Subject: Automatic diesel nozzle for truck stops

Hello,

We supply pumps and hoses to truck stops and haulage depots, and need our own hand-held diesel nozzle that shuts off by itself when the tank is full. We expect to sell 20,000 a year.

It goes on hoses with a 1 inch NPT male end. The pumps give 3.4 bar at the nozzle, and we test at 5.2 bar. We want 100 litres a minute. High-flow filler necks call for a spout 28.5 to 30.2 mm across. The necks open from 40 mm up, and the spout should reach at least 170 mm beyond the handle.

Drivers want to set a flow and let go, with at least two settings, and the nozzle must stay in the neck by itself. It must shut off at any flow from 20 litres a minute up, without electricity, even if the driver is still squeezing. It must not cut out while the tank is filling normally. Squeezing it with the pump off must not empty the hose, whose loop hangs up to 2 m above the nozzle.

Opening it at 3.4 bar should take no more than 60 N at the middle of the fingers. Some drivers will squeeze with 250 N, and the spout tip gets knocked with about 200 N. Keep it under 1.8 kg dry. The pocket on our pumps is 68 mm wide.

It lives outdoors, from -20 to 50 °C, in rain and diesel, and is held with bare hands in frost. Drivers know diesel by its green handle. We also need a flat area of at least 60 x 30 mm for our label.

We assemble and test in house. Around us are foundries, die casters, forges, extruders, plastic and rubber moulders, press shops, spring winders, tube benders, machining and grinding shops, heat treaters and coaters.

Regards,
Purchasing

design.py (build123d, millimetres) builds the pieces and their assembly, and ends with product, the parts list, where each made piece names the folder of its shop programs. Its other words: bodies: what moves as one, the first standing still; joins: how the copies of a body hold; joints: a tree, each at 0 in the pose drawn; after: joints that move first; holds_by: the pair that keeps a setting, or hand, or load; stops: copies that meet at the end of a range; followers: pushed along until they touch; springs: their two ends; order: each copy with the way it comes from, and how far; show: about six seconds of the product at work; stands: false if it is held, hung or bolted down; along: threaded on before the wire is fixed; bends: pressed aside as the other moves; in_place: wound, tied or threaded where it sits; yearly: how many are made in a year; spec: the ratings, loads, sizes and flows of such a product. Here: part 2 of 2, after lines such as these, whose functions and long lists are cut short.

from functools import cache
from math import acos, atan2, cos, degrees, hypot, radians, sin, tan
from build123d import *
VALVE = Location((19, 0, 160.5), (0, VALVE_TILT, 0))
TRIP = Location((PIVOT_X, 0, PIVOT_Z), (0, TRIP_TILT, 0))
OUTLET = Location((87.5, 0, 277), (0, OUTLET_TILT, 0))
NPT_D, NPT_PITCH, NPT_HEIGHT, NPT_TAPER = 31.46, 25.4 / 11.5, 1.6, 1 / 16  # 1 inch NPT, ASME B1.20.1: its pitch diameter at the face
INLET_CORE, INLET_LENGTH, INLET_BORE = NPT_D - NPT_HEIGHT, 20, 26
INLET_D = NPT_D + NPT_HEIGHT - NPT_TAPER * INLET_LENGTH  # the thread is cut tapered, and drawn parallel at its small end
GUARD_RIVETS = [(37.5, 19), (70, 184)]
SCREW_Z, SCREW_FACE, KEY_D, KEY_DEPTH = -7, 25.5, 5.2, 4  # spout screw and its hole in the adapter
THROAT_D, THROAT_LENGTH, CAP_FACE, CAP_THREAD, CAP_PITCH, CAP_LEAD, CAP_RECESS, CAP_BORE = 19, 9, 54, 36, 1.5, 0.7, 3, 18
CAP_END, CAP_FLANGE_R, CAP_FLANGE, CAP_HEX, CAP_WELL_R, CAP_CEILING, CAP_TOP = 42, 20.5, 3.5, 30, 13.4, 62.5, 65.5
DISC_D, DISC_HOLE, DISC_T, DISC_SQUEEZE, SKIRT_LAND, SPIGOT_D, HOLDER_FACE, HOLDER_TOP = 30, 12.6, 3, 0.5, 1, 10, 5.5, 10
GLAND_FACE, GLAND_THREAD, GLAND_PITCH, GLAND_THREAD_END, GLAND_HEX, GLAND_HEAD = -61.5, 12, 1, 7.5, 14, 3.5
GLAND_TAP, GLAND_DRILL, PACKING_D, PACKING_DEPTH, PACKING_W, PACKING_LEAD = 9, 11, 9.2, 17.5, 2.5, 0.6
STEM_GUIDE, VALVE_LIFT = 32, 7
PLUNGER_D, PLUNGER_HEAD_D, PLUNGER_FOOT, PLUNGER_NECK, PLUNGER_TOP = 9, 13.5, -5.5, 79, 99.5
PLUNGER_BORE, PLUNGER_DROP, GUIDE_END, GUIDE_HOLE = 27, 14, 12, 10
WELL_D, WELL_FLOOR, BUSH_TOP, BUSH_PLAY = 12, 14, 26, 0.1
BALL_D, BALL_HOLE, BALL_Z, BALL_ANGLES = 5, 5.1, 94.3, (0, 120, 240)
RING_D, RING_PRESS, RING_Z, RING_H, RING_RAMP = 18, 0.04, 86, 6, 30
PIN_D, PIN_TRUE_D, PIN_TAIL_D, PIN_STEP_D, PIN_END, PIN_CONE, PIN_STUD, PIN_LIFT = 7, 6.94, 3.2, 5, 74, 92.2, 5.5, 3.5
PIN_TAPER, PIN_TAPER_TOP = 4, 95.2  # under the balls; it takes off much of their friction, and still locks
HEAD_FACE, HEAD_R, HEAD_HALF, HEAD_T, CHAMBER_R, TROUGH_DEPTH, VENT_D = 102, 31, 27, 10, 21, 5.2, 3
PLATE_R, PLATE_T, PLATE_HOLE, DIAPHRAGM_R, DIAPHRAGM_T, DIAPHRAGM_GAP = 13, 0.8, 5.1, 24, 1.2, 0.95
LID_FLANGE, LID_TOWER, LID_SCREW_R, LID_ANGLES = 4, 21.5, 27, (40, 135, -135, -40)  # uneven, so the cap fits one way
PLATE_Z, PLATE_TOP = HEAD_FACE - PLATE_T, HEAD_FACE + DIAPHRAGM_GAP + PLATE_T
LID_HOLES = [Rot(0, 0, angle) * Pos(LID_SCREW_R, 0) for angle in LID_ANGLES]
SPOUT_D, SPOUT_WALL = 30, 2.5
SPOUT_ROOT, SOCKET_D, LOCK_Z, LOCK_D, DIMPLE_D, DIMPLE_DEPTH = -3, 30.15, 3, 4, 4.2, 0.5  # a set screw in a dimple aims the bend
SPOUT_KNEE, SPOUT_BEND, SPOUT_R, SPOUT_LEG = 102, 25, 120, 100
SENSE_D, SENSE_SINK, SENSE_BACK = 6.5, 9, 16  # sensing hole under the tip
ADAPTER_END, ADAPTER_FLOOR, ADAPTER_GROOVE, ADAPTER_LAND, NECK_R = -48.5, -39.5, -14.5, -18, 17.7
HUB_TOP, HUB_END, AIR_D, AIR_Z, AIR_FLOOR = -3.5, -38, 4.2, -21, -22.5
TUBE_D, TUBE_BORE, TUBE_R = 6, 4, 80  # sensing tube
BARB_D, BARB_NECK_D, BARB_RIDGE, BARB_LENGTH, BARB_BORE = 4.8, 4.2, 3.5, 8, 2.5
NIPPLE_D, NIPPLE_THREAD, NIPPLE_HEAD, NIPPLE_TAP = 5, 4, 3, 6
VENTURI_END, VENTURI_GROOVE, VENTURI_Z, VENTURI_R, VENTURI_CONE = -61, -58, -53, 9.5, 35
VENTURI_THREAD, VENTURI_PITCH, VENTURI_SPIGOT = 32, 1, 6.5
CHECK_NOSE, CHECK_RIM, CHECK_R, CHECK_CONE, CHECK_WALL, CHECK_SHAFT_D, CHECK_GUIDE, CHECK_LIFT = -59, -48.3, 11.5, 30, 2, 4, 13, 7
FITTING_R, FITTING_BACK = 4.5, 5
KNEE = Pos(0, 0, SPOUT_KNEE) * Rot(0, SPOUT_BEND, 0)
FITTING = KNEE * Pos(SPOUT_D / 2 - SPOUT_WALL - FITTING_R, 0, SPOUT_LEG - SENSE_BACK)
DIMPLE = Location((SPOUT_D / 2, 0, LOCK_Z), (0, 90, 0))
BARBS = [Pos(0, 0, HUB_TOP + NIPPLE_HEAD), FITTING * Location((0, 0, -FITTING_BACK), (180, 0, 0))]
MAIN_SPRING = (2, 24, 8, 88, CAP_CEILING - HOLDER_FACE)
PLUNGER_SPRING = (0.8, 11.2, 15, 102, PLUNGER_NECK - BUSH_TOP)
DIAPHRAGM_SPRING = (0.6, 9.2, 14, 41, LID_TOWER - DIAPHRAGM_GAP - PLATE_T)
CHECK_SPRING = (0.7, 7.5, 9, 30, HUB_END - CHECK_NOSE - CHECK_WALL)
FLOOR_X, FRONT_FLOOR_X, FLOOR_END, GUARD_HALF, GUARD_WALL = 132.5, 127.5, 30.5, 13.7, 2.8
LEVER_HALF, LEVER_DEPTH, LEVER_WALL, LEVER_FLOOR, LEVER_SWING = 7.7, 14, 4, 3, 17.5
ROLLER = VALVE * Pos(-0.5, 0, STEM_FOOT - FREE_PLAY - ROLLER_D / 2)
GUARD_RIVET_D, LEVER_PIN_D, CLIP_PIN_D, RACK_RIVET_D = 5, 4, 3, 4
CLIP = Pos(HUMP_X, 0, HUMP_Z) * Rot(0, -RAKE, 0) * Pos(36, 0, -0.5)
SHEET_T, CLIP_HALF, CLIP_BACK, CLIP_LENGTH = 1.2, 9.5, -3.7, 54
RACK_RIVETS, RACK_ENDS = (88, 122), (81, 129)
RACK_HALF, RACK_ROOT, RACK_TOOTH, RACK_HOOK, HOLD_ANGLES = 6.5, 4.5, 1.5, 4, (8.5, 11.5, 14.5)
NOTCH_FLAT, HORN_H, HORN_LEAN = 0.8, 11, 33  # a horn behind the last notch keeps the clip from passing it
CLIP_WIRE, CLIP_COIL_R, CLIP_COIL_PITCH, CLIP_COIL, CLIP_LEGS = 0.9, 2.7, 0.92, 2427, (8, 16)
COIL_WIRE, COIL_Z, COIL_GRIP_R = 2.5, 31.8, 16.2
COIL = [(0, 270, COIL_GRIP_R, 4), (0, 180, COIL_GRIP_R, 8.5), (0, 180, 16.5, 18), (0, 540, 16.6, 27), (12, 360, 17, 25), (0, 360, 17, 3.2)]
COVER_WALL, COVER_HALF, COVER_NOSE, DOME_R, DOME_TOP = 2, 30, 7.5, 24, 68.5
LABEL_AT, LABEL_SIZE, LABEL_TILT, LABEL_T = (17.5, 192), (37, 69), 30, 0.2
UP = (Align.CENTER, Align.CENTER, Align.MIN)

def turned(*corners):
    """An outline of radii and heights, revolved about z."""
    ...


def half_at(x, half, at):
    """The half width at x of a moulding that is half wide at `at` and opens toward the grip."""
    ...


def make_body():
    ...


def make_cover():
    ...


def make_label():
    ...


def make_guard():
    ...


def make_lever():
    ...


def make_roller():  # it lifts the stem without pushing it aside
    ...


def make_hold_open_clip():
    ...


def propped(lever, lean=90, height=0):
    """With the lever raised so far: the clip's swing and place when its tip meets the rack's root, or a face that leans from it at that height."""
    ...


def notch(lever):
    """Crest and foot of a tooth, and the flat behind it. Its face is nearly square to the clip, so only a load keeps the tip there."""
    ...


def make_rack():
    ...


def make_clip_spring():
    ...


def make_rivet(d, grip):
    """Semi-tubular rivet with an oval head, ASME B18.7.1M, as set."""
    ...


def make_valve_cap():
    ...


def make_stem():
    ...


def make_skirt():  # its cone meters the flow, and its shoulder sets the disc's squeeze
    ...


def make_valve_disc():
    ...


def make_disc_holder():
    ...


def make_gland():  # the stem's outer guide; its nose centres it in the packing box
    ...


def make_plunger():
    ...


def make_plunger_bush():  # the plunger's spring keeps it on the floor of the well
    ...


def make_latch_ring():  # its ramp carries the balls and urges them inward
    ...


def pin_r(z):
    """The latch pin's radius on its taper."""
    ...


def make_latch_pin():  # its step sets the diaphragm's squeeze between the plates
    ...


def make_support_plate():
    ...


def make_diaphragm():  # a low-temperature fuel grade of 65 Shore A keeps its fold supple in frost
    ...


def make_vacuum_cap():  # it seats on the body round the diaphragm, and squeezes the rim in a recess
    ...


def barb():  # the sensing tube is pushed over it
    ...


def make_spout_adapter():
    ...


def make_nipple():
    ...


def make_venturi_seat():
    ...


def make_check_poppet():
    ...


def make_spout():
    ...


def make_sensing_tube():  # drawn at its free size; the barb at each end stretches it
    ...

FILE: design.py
def fitting_bores():  # the way through the barb, and the sensing hole
    air, bore, end, outside = TUBE_BORE / 2, BARB_BORE / 2, -FITTING_BACK - BARB_LENGTH, FITTING_R + SPOUT_WALL
    return [turned((0, end), (bore + 0.05, end), (bore - 0.07, 0), (0, 0)),
            Rot(0, 90, 0) * turned((0, -air), (air, -air), (air + 0.15, outside + 0.5), (0, outside + 0.5))]

def make_tip_fitting(staked=True):  # its peg is heat staked into the spout's countersink
    r, outside = SENSE_D / 2 - 0.1, FITTING_R + SPOUT_WALL
    end = [(r, outside - 1.35), (r + 0.85, outside - 0.5), (0, outside - 0.5)] if staked else [(r, outside), (0, outside)]
    with BuildPart() as fitting:
        add(turned((0, -FITTING_BACK), (FITTING_R, -FITTING_BACK), (FITTING_R, 4.5, 1), (0, 4.7)))
        add([Rot(0, 90, 0) * turned((0, 0), (r, 0), *end), FITTING.inverse() * BARBS[1] * barb()])
        add(fitting_bores(), mode=Mode.SUBTRACT)
    return fitting.part


def make_anchor_spring():
    wire, points = Location((0, COIL_GRIP_R, COIL_Z), (0, 0, 90)), []
    for lean, wound, radius, pitch in COIL:
        wire *= Rot(0, -lean, 0)
        for _ in range(wound // 30):
            points.append(wire.position)
            wire *= Pos(-radius, 0, pitch / 12) * Rot(0, 0, 30) * Pos(radius, 0)
    with BuildPart() as spring:
        with BuildLine():
            path = Spline(*points, wire.position, tangents=[(-1, 0, 0), (0, -1, 0)], tangent_scalars=[1, 1])
        with BuildSketch(Plane(path @ 0, z_dir=path % 0)):
            Circle(COIL_WIRE / 2)
        sweep(is_frenet=True)
    return spring.part


def coil_spring(wire, outside, coils, free, fitted):  # drawn as the tube that its coils fill
    with BuildPart() as spring:
        Cylinder(outside / 2, fitted, align=UP)
        Hole(outside / 2 - wire)
    return spring.part


def make_main_spring():
    return coil_spring(*MAIN_SPRING)


def make_plunger_spring():
    return coil_spring(*PLUNGER_SPRING)


def make_diaphragm_spring():
    return coil_spring(*DIAPHRAGM_SPRING)


def make_check_spring():
    return coil_spring(*CHECK_SPRING)


def make_o_ring(bore, cord):
    with BuildPart() as ring:
        Torus((bore + cord) / 2, cord / 2)
    return ring.part


def make_screw(d, length, head_d, head_h, key):
    with BuildPart() as screw:
        add(turned((0, -length), (d / 2, -length), (d / 2, 0), (head_d / 2, 0), (head_d / 2, head_h, head_d / 2 - key * 0.85), (0, head_h)))
        with BuildSketch(Plane.XY.offset(head_h)):
            RegularPolygon(key / 2, 6, major_radius=False)
        extrude(amount=-0.6 * head_h, mode=Mode.SUBTRACT)
    return screw.part


def make_set_screw(d, length, tip_d, key):
    with BuildPart() as screw:
        add(turned((0, -length), (tip_d / 2, -length), (d / 2, (d - tip_d) / 2 - length), (d / 2, 0), (0, 0)))
        with BuildSketch():
            RegularPolygon(key / 2, 6, major_radius=False)
        extrude(amount=-0.5 * d, mode=Mode.SUBTRACT)
    return screw.part


def make_washer(bore, outside, thickness):
    with BuildPart() as washer:
        Cylinder(outside / 2, thickness, align=UP)
        Hole(bore / 2)
    return washer.part


def make_lock_nut():
    with BuildPart() as nut:
        with BuildSketch():
            RegularPolygon(2.75, 6, major_radius=False)
        extrude(amount=2.4)
        Cylinder(2.6, 4, align=UP)
        Hole(1.5)
    return nut.part


def make_e_clip():
    with BuildPart() as clip:
        add(make_washer(7, 14, 0.9))
        Box(8, 5.8, 2, align=(Align.MIN, Align.CENTER, Align.CENTER), mode=Mode.SUBTRACT)
    return clip.part


def make_ball():
    with BuildPart() as ball:
        Sphere(BALL_D / 2)
    return ball.part


def across(place, grip):
    """Where a rivet stands that crosses the middle plane there, with its head on the far side."""
    return place * Pos(0, grip / 2) * Rot(-90, 0, 0)


def point(frame, z=0, x=0):
    return list((frame * Pos(x, 0, z)).position)


def way(frame, z=1, x=0):
    return list((frame * Pos(x, 0, z)).position - frame.position)


REAR_GRIP = 2 * half_at(GUARD_RIVETS[0][0], GUARD_HALF, FLOOR_X)
FRONT_GRIP = 2 * half_at(GUARD_RIVETS[1][0], GUARD_HALF - 0.6, FLOOR_X)
CLIP_GRIP = 2 * CLIP_HALF + 0.2
CLIP_LEG = CLIP * Pos(CLIP_BACK + SHEET_T + CLIP_WIRE / 2, 0)
CLIP_SPRING = CLIP_LEG * Pos(CLIP_COIL_R, 0) * Rot(90, 0, 0) * Rot(0, 0, 180 - CLIP_COIL) * Pos(0, 0, -CLIP_COIL / 720 * CLIP_COIL_PITCH)
SPOUT_SCREW = OUTLET * Pos(SCREW_FACE, 0, SCREW_Z) * Rot(0, 90, 0)
LID_SCREWS = [TRIP * Pos(0, 0, HEAD_FACE + LID_FLANGE) * place for place in LID_HOLES]
BALL_R = pin_r(BALL_Z) + BALL_D / 2 / cos(radians(PIN_TAPER))
BALLS = [TRIP * Rot(0, 0, angle) * Pos(BALL_R, 0, BALL_Z) for angle in BALL_ANGLES]

if __name__ == "__main__":
    assembly = Compound(children=[
        Location() * make_body(),  # Body-1
        Location() * make_cover(),  # Cover-1
        Pos(LABEL_AT[0], -COVER_HALF, LABEL_AT[1]) * Rot(90, 0, -LABEL_TILT) * make_label(),  # Label-1
        Location() * make_guard(),  # Guard-1
        across(Pos(GUARD_RIVETS[0][0], 0, GUARD_RIVETS[0][1]), REAR_GRIP) * make_rivet(GUARD_RIVET_D, REAR_GRIP),  # Rear rivet-1
        across(Pos(GUARD_RIVETS[1][0], 0, GUARD_RIVETS[1][1]), FRONT_GRIP) * make_rivet(GUARD_RIVET_D, FRONT_GRIP),  # Front rivet-1
        Location((FLOOR_X - GUARD_WALL, 0, 0), (0, 0, 180)) * make_rack(),  # Rack-1
        *[Location((FLOOR_X, 0, z), (0, 90, 0)) * make_rivet(RACK_RIVET_D, GUARD_WALL + SHEET_T) for z in RACK_RIVETS],  # Rack rivet
        Location() * make_lever(),  # Lever-1

        *[across(place, 2 * LEVER_HALF) * make_rivet(LEVER_PIN_D, 2 * LEVER_HALF) for place in (TRIP, ROLLER)],  # Lever pin
        ROLLER * Rot(90, 0, 0) * make_roller(),  # Roller-1
        CLIP * make_hold_open_clip(),  # Hold-open clip-1
        across(CLIP, CLIP_GRIP) * make_rivet(CLIP_PIN_D, CLIP_GRIP),  # Clip pin-1
        CLIP_SPRING * make_clip_spring(),  # Clip spring-1
        VALVE * make_valve_cap(),  # Valve cap-1
        VALVE * Pos(0, 0, CAP_FACE - CAP_RECESS / 2) * make_o_ring(34, 2),  # O-ring-1
        VALVE * Pos(0, 0, HOLDER_FACE) * make_main_spring(),  # Main spring-1
        VALVE * make_disc_holder(),  # Disc holder-1
        VALVE * Pos(0, 0, -DISC_SQUEEZE) * make_valve_disc(),  # Valve disc-1
        VALVE * make_skirt(),  # Skirt-1
        VALVE * make_stem(),  # Stem-1
        VALVE * Pos(0, 0, GLAND_FACE + PACKING_DEPTH - PACKING_W / 2) * make_o_ring(5.8, 1.9),  # Stem O-ring-1
        VALVE * Location((0, 0, GLAND_FACE), (0, 0, 30)) * make_gland(),  # Gland-1
        TRIP * make_plunger(),  # Plunger-1
        TRIP * Pos(0, 0, GUIDE_END - 0.9) * make_e_clip(),  # E-clip-1
        TRIP * Pos(0, 0, WELL_FLOOR) * make_plunger_bush(),  # Plunger bush-1
        TRIP * Pos(0, 0, BUSH_TOP) * make_plunger_spring(),  # Plunger spring-1
        TRIP * Pos(0, 0, RING_Z) * make_latch_ring(),  # Latch ring-1
        *[place * make_ball() for place in BALLS],  # Latch ball
        TRIP * make_latch_pin(),  # Latch pin-1
        *[TRIP * Pos(0, 0, z) * make_support_plate() for z in (PLATE_Z, PLATE_TOP - PLATE_T)],  # Support plate
        TRIP * Pos(0, 0, HEAD_FACE + (DIAPHRAGM_GAP - DIAPHRAGM_T) / 2) * make_diaphragm(),  # Diaphragm-1
        TRIP * Pos(0, 0, PLATE_TOP) * make_washer(3.2, 7, 0.5),  # Pin washer-1
        TRIP * Pos(0, 0, PLATE_TOP + 0.5) * make_lock_nut(),  # Lock nut-1
        TRIP * Pos(0, 0, PLATE_TOP) * make_diaphragm_spring(),  # Diaphragm spring-1
        TRIP * Pos(0, 0, HEAD_FACE) * make_vacuum_cap(),  # Vacuum cap-1
        *[place * make_washer(3.2, 6, 0.4) for place in LID_SCREWS],  # Cap washer
        *[place * Pos(0, 0, 0.4) * make_screw(3, 12, 5.5, 3, 2.5) for place in LID_SCREWS],  # Cap screw
        OUTLET * make_spout_adapter(),  # Spout adapter-1
        OUTLET * Pos(0, 0, ADAPTER_GROOVE) * make_o_ring(34, 2),  # O-ring-2
        OUTLET * make_venturi_seat(),  # Venturi seat-1
        OUTLET * Pos(0, 0, VENTURI_GROOVE) * make_o_ring(30, 2),  # Seat O-ring-1
        OUTLET * make_check_poppet(),  # Check poppet-1
        OUTLET * Pos(0, 0, CHECK_NOSE + CHECK_WALL) * make_check_spring(),  # Check spring-1
        OUTLET * make_spout(),  # Spout-1
        OUTLET * DIMPLE * Pos(0, 0, 4.2) * make_set_screw(LOCK_D, 5, 3.1, 2),  # Set screw-1
        OUTLET * Pos(0, 0, HUB_TOP) * make_nipple(),  # Nipple-1
        OUTLET * make_sensing_tube(),  # Sensing tube-1
        OUTLET * FITTING * make_tip_fitting(),  # Tip fitting-1
        OUTLET * make_anchor_spring(),  # Anchor spring-1
        SPOUT_SCREW * make_washer(5.3, 10, 0.6),  # Spout washer-1
        SPOUT_SCREW * Pos(0, 0, 0.6) * make_screw(5, 10, 9.5, 2.75, 3),  # Spout screw-1
    ])

ALUMINIUM, BAR, STAINLESS, NYLON = "aluminium 6061-T6", "stainless steel 303", "stainless steel 304", "PA6-GF30"
BRASS, ACETAL = "brass C360", "acetal (POM)"
MADE = {
    "Body": ("aluminium A356", "#303030 paint"), "Cover": ("TPU", "#009a8e plastic"), "Label": ("PET", "white plastic"),
    "Guard": (NYLON, "#262626 plastic"), "Lever": (NYLON, "#1c1c1c plastic"), "Rack": (STAINLESS, "stainless steel"),
    "Hold-open clip": (STAINLESS, "stainless steel"), "Clip spring": ("stainless spring steel 301", "stainless steel"),
    "Valve cap": ("aluminium A380", "aluminium"), "Main spring": (STAINLESS, "stainless steel"),
    "Disc holder": (ALUMINIUM, "aluminium"), "Valve disc": ("rubber FKM", "black rubber"), "Skirt": (ALUMINIUM, "aluminium"),
    "Stem": (STAINLESS, "stainless steel"), "Gland": (BRASS, "brass"), "Roller": (BRASS, "brass"),
    "Plunger": (BAR, "stainless steel"), "Plunger bush": (ACETAL, "white plastic"),
    "Plunger spring": (STAINLESS, "stainless steel"), "Latch ring": ("stainless steel 420", "stainless steel"),
    "Latch pin": ("stainless steel 420", "stainless steel"), "Support plate": (STAINLESS, "stainless steel"),
    "Diaphragm": ("rubber NBR", "black rubber"), "Diaphragm spring": (STAINLESS, "stainless steel"),
    "Vacuum cap": (NYLON, "black plastic"), "Spout adapter": ("aluminium A380", "aluminium"),
    "Venturi seat": (ALUMINIUM, "aluminium"), "Check poppet": (ACETAL, "white plastic"),
    "Check spring": (STAINLESS, "stainless steel"), "Spout": ("aluminium 6063-T6", "aluminium"),
    "Tip fitting": ("PA6", "grey plastic"), "Anchor spring": ("stainless spring steel 301", "stainless steel")}
BOUGHT = {
    "Lock nut": "ISO10511 M3", "Pin washer": "ISO7089 M3", "E-clip": "DIN6799 7", "Latch ball": "BALL 5",
    "Cap screw": "ISO4762 M3x12", "Spout screw": "ISO7380 M5x10", "Set screw": "ISO4026 M4x5", "Nipple": "barbed nipple M5 for tube 6 x 4",
    "Cap washer": "toothed washer DIN 6797 A 3.2", "Spout washer": "toothed washer DIN 6797 A 5.3"}
O_RINGS = {"O-ring": "34x2", "Seat O-ring": "30x2", "Stem O-ring": "5.8x1.9"}
RIVETS = {"Rear rivet": "5 x 33", "Front rivet": "5 x 31", "Rack rivet": "4 x 6", "Lever pin": "4 x 18", "Clip pin": "3 x 21"}
THREADS = [  # piece, male, diameter, pitch, frame, from, to
    ("Body", False, INLET_D, NPT_PITCH, Location(), 0, INLET_LENGTH),
    ("Body", False, CAP_THREAD, CAP_PITCH, VALVE, CAP_FACE - CAP_RECESS, CAP_END - 2 * CAP_PITCH),
    ("Body", False, GLAND_THREAD, GLAND_PITCH, VALVE, GLAND_FACE, GLAND_FACE + GLAND_TAP),
    ("Valve cap", True, CAP_THREAD, CAP_PITCH, Location(), CAP_FACE - CAP_RECESS, CAP_END),
    ("Gland", True, GLAND_THREAD, GLAND_PITCH, Location(), 2 * GLAND_PITCH, GLAND_THREAD_END),
    ("Spout adapter", False, NIPPLE_D, 0.8, Location(), HUB_TOP, HUB_TOP - NIPPLE_TAP),
    ("Spout adapter", False, VENTURI_THREAD, VENTURI_PITCH, Location(), ADAPTER_END, ADAPTER_FLOOR - 2),
    ("Nipple", True, NIPPLE_D, 0.8, Location(), 0, -NIPPLE_THREAD),
    ("Venturi seat", True, VENTURI_THREAD, VENTURI_PITCH, Location(), ADAPTER_END + 2, ADAPTER_END + VENTURI_SPIGOT)]

pieces = {
    **{name: {"folder": name.lower().replace(" ", "_").replace("-", "_"), "material": material, "finish": finish}
       for name, (material, finish) in MADE.items()},
    **{name: {"bought": size, "material": STAINLESS, "finish": "stainless steel"} for name, size in BOUGHT.items()},
    **{name: {"bought": f"ORING {size}", "material": "rubber FKM"} for name, size in O_RINGS.items()},
    **{name: {"bought": f"semi-tubular rivet {size}", "material": STAINLESS, "finish": "stainless steel", "set": True}
       for name, size in RIVETS.items()},
    "Sensing tube": {"bought": "nylon tube 6 x 4", "material": "PA6", "finish": "white plastic", "flexible": True}}
pieces["Latch ball"]["material"] = "stainless steel 420"
pieces["Tip fitting"]["set"] = True
for name, male, d, pitch, frame, start, end in THREADS:
    pieces[name].setdefault("threads", []).append({"male": male, "d": d, "pitch": pitch, "from": point(frame, start), "to": point(frame, end)})


def put(copies, side, travel):
    return {"put": copies.split(", "), "from": side, "travel": travel}


def each(name, count):
    return ", ".join(f"{name}-{k + 1}" for k in range(count))


FAR = [0, 1, 0]
HELD, CLIP_SWING = HOLD_ANGLES[0], propped(LEVER_SWING, HORN_LEAN, notch(HOLD_ANGLES[-1])[-1][1])[0]
product = {
    "name": "Automatic shut-off fuel nozzle",
    "yearly": 20000,
    "pieces": pieces,
    "bodies": {
        "frame": ["Body-1"],
        "poppet": ["Stem-1", "Skirt-1", "Valve disc-1", "Disc holder-1"],
        "plunger": ["Plunger-1", "E-clip-1"],
        "lever": ["Lever-1", "Lever pin-1", "Lever pin-2", "Clip pin-1", "Clip spring-1"],
        "roller": ["Roller-1"],
        "clip": ["Hold-open clip-1"],
        "latch": ["Latch pin-1", "Support plate-1", "Support plate-2", "Pin washer-1", "Lock nut-1"],
        "check": ["Check poppet-1"],
        **{f"ball {k}": [f"Latch ball-{k}"] for k in (1, 2, 3)}},
    "joins": [
        ["Latch ring-1", "Body-1", "press"], ["Tip fitting-1", "Spout-1", "stake"], ["Label-1", "Cover-1", "glue"],
        ["Stem-1", "Skirt-1", "press"], ["Skirt-1", "Disc holder-1", "press"],  # both knurled, and home on a shoulder
        ["Sensing tube-1", "Tip fitting-1", "press"], ["Sensing tube-1", "Nipple-1", "press"],  # stretched over barbs
        ["Anchor spring-1", "Spout-1", "press"],  # its first turns are sprung open, and close on the spout
        ["Spout-1", "Spout adapter-1", "glue"], ["Gland-1", "Body-1", "glue"],  # put in with locking sealant, as are set screw and nipple
        ["Rear rivet-1", "Guard-1", "stake"], ["Front rivet-1", "Guard-1", "stake"],
        ["Lever pin-1", "Lever-1", "stake"], ["Lever pin-2", "Lever-1", "stake"],
        ["Rack rivet-1", "Rack-1", "stake"], ["Rack rivet-2", "Rack-1", "stake"]],
    "joints": [
        {"name": "latch", "type": "slide", "on": "frame", "moves": "latch", "at": point(TRIP, HEAD_FACE), "axis": way(TRIP),
         "range": [0, PIN_LIFT], "holds_by": "load"},
        {"name": "trip", "type": "slide", "on": "frame", "moves": "plunger", "at": point(TRIP, WELL_FLOOR), "axis": way(TRIP, -1),
         "range": [0, PLUNGER_DROP], "after": {"lever": LEVER_SWING, "latch": PIN_LIFT}},  # it trips at any lift of the valve
        # The clip can prop the lever. Once tripped, the lever rocks on the clip or the fin up to 30 degrees, and the valve shuts
        {"name": "lever", "type": "hinge", "on": "plunger", "moves": "lever", "at": point(TRIP), "axis": FAR,
         "range": [0, LEVER_SWING], "holds_by": "hand"},
        {"name": "clip", "type": "hinge", "on": "lever", "moves": "clip", "at": point(CLIP), "axis": [0, -1, 0],
         "range": [0, CLIP_SWING], "after": {"lever": LEVER_SWING}},  # at less lift it meets the rack sooner
        {"name": "roller", "type": "hinge", "on": "lever", "moves": "roller", "at": point(ROLLER), "axis": FAR},
        {"name": "valve", "type": "slide", "on": "frame", "moves": "poppet", "at": point(VALVE, GLAND_FACE), "axis": way(VALVE),
         "range": [0, VALVE_LIFT]},
        {"name": "check", "type": "slide", "on": "frame", "moves": "check", "at": point(OUTLET, HUB_END), "axis": way(OUTLET),
         "range": [0, CHECK_LIFT], "holds_by": "load"},
        *[{"name": f"ball {k}", "type": "slide", "on": "plunger", "moves": f"ball {k}", "at": point(place), "axis": way(place, 0, -1),
           "range": [0, BALL_R - (PIN_TAIL_D + BALL_D) / 2]} for k, place in enumerate(BALLS, 1)]],
    "followers": [
        {"joint": "valve", "between": ["Stem-1", "Roller-1"], "toward": -1},
        # The ring's ramp, not a spring, presses the balls toward the pin
        *[{"joint": f"ball {k}", "between": [f"Latch ball-{k}", "Latch pin-1"], "toward": 1} for k in (1, 2, 3)]],
    "stops": [
        {"joint": "lever", "at": 0, "between": ["Lever-1", "Guard-1"]},
        {"joint": "lever", "at": LEVER_SWING, "between": ["Lever-1", "Body-1"]},
        {"joint": "clip", "at": 0, "between": ["Hold-open clip-1", "Lever-1"]},
        {"joint": "clip", "at": CLIP_SWING, "between": ["Hold-open clip-1", "Rack-1"]},
        {"joint": "valve", "at": 0, "between": ["Valve disc-1", "Body-1"]},
        {"joint": "latch", "at": 0, "between": ["Support plate-1", "Body-1"]},
        {"joint": "latch", "at": PIN_LIFT, "between": ["Support plate-2", "Vacuum cap-1"]},
        {"joint": "trip", "at": 0, "between": ["E-clip-1", "Body-1"]},
        {"joint": "trip", "at": PLUNGER_DROP, "between": ["Plunger-1", "Body-1"]},
        {"joint": "check", "at": 0, "between": ["Check poppet-1", "Venturi seat-1"]},
        {"joint": "check", "at": CHECK_LIFT, "between": ["Check poppet-1", "Spout adapter-1"]}],
    "bends": [["Diaphragm-1", "Support plate-1"], ["Diaphragm-1", "Latch pin-1"]],  # its middle rises with both plates
    "springs": [
        {"copy": "Main spring-1", "from": ["frame", point(VALVE, CAP_CEILING)], "to": ["poppet", point(VALVE, HOLDER_FACE)]},
        {"copy": "Plunger spring-1", "from": ["frame", point(TRIP, BUSH_TOP)], "to": ["plunger", point(TRIP, PLUNGER_NECK)]},
        {"copy": "Diaphragm spring-1", "from": ["frame", point(TRIP, HEAD_FACE + LID_TOWER)], "to": ["latch", point(TRIP, PLATE_TOP)]},
        {"copy": "Check spring-1", "from": ["frame", point(OUTLET, HUB_END)], "to": ["check", point(OUTLET, CHECK_NOSE + CHECK_WALL)]},
        {"copy": "Clip spring-1", "from": ["lever", point(CLIP_SPRING * Pos(CLIP_COIL_R, -CLIP_LEGS[0]))],
         "to": ["clip", point(CLIP_LEG * Pos(0, -CLIP_COIL / 720 * CLIP_COIL_PITCH, -CLIP_LEGS[1]))]}],
    "order": [
        {"put": ["Body-1"]},
        put("Latch ring-1", way(TRIP), 25),
        put("Stem O-ring-1", way(VALVE, -1), 25),
        put("Gland-1", way(VALVE, -1), 25),
        {"group": "poppet", "steps": [
            {"put": ["Skirt-1"]}, put("Valve disc-1", way(VALVE), 20), put("Disc holder-1", way(VALVE), 20), put("Stem-1", way(VALVE, -1), 20)]},
        put("@poppet", way(VALVE), 150),
        put("Main spring-1", way(VALVE), 60),
        {"group": "cap", "steps": [{"put": ["Valve cap-1"]}, put("O-ring-1", way(VALVE, -1), 20)]},
        put("@cap", way(VALVE), 30),
        put("Plunger bush-1", way(TRIP), 95),
        put("Plunger spring-1", way(TRIP), 85),
        {"group": "plunger", "steps": [  # the latch is greased, which also keeps the balls in their holes
            {"put": ["Plunger-1"]}, *[put(f"Latch ball-{k}", way(place, 0, 1), 10) for k, place in enumerate(BALLS, 1)]]},
        put("@plunger", way(TRIP), 115),
        put("E-clip-1", way(TRIP, 0, -1), 12),
        {"group": "diaphragm", "steps": [
            {"put": ["Latch pin-1"]},
            *[put(copy, way(TRIP), 15) for copy in ("Support plate-1", "Diaphragm-1", "Support plate-2", "Pin washer-1", "Lock nut-1")]]},
        put("@diaphragm", way(TRIP), 35),
        put("Diaphragm spring-1", way(TRIP), 15),
        put("Vacuum cap-1", way(TRIP), 30),
        put(each("Cap washer", 4), way(TRIP), 25),
        put(each("Cap screw", 4), way(TRIP), 35),
        {"group": "pipe", "steps": [{"put": ["Spout-1"]}, {"put": ["Anchor spring-1"], "along": "Spout-1"}]},
        {"group": "spout", "steps": [
            {"put": ["Spout adapter-1"]},
            put("Nipple-1", way(OUTLET), 45),
            put("Sensing tube-1", way(OUTLET), 40),
            put("@pipe", way(OUTLET), 200),  # slid over the tube, which gives way; the tip fitting is in the tube by then
            put("Set screw-1", way(OUTLET * DIMPLE), 10),
            {"put": ["Tip fitting-1"], "path": [way(OUTLET * KNEE, 0, -4), way(OUTLET * KNEE, 40)]},  # hooked into its hole from the tip
            put("Check spring-1", way(OUTLET, -1), 20),
            put("Check poppet-1", way(OUTLET, -1), 35),
            put("Venturi seat-1", way(OUTLET, -1), 25),
            put("O-ring-2", way(OUTLET, -1), 55),
            put("Seat O-ring-1", way(OUTLET, -1), 10)]},
        put("@spout", way(OUTLET), 70),
        put("Spout washer-1", way(SPOUT_SCREW), 15),
        put("Spout screw-1", way(SPOUT_SCREW), 20),
        {"group": "lever", "steps": [
            {"put": ["Lever-1"]}, put("Clip spring-1", way(CLIP), 26), put("Hold-open clip-1", way(CLIP, -1), 20), put("Clip pin-1", FAR, 25),
            put("Roller-1", [-1, 0, 0], 15), put("Lever pin-2", FAR, 25)]},
        put("@lever", [1, 0, 0], 60),
        put("Lever pin-1", FAR, 25),
        {"group": "guard", "steps": [{"put": ["Guard-1"]}, put("Rack-1", [-1, 0, 0], 25), put(each("Rack rivet", 2), [1, 0, 0], 10)]},
        put("@guard", [1, 0, 0], 95),
        put("Rear rivet-1, Front rivet-1", FAR, 40),
        {"put": ["Cover-1"], "in_place": "opened"},  # warmed and stretched on over the spout
        put("Label-1", [0, -1, 0], 10)],
    "show": [
        {"move": {"lever": LEVER_SWING, "check": CHECK_LIFT}, "seconds": 1.3},
        {"move": {"lever": HELD + 2, "clip": propped(HELD)[0]}, "seconds": 1},
        {"move": {"lever": HELD}, "seconds": 0.5},
        {"move": {"latch": PIN_LIFT}, "seconds": 1},
        # The valve shuts about halfway; plunger and lever fly on, which unloads the clip, and its spring folds it
        {"move": {"trip": 9, "lever": LEVER_SWING, "clip": propped(HELD)[0] + 7.5}, "seconds": 0.3},
        {"move": {"trip": PLUNGER_DROP, "clip": 0, "check": 0}, "seconds": 0.4},
        {"move": {"trip": 0, "lever": 0}, "seconds": 1.2},
        {"move": {"latch": 0}, "seconds": 0.4}],
    "stands": False,
    "spec": {
        "grams": 1500, "use": "held, outdoor", "celsius": [-20, 50],
        "mates": [["Body-1", "NPT 1"]],
        "work": [{"drive": "lever", "by": "hand", "out": "valve", "travel": 6.9, "newtons": 210}],
        "loads": [{"in": "Body-1", "bar": 5.2}, {"joint": "lever", "newtons": 250},
                  {"on": "Spout-1", "newtons": 200, "way": way(OUTLET * KNEE, 0, -1), "at": point(OUTLET * KNEE, SPOUT_LEG)}],
        "flows": [{"of": "diesel", "bar": 3.4, "in": [0, 0, 30], "out": point(OUTLET * KNEE, SPOUT_LEG - 35, -4), "bore": 13.8,
                   "open": {"lever": LEVER_SWING, "check": CHECK_LIFT}, "shut": {"lever": 0, "check": CHECK_LIFT}}]},
}
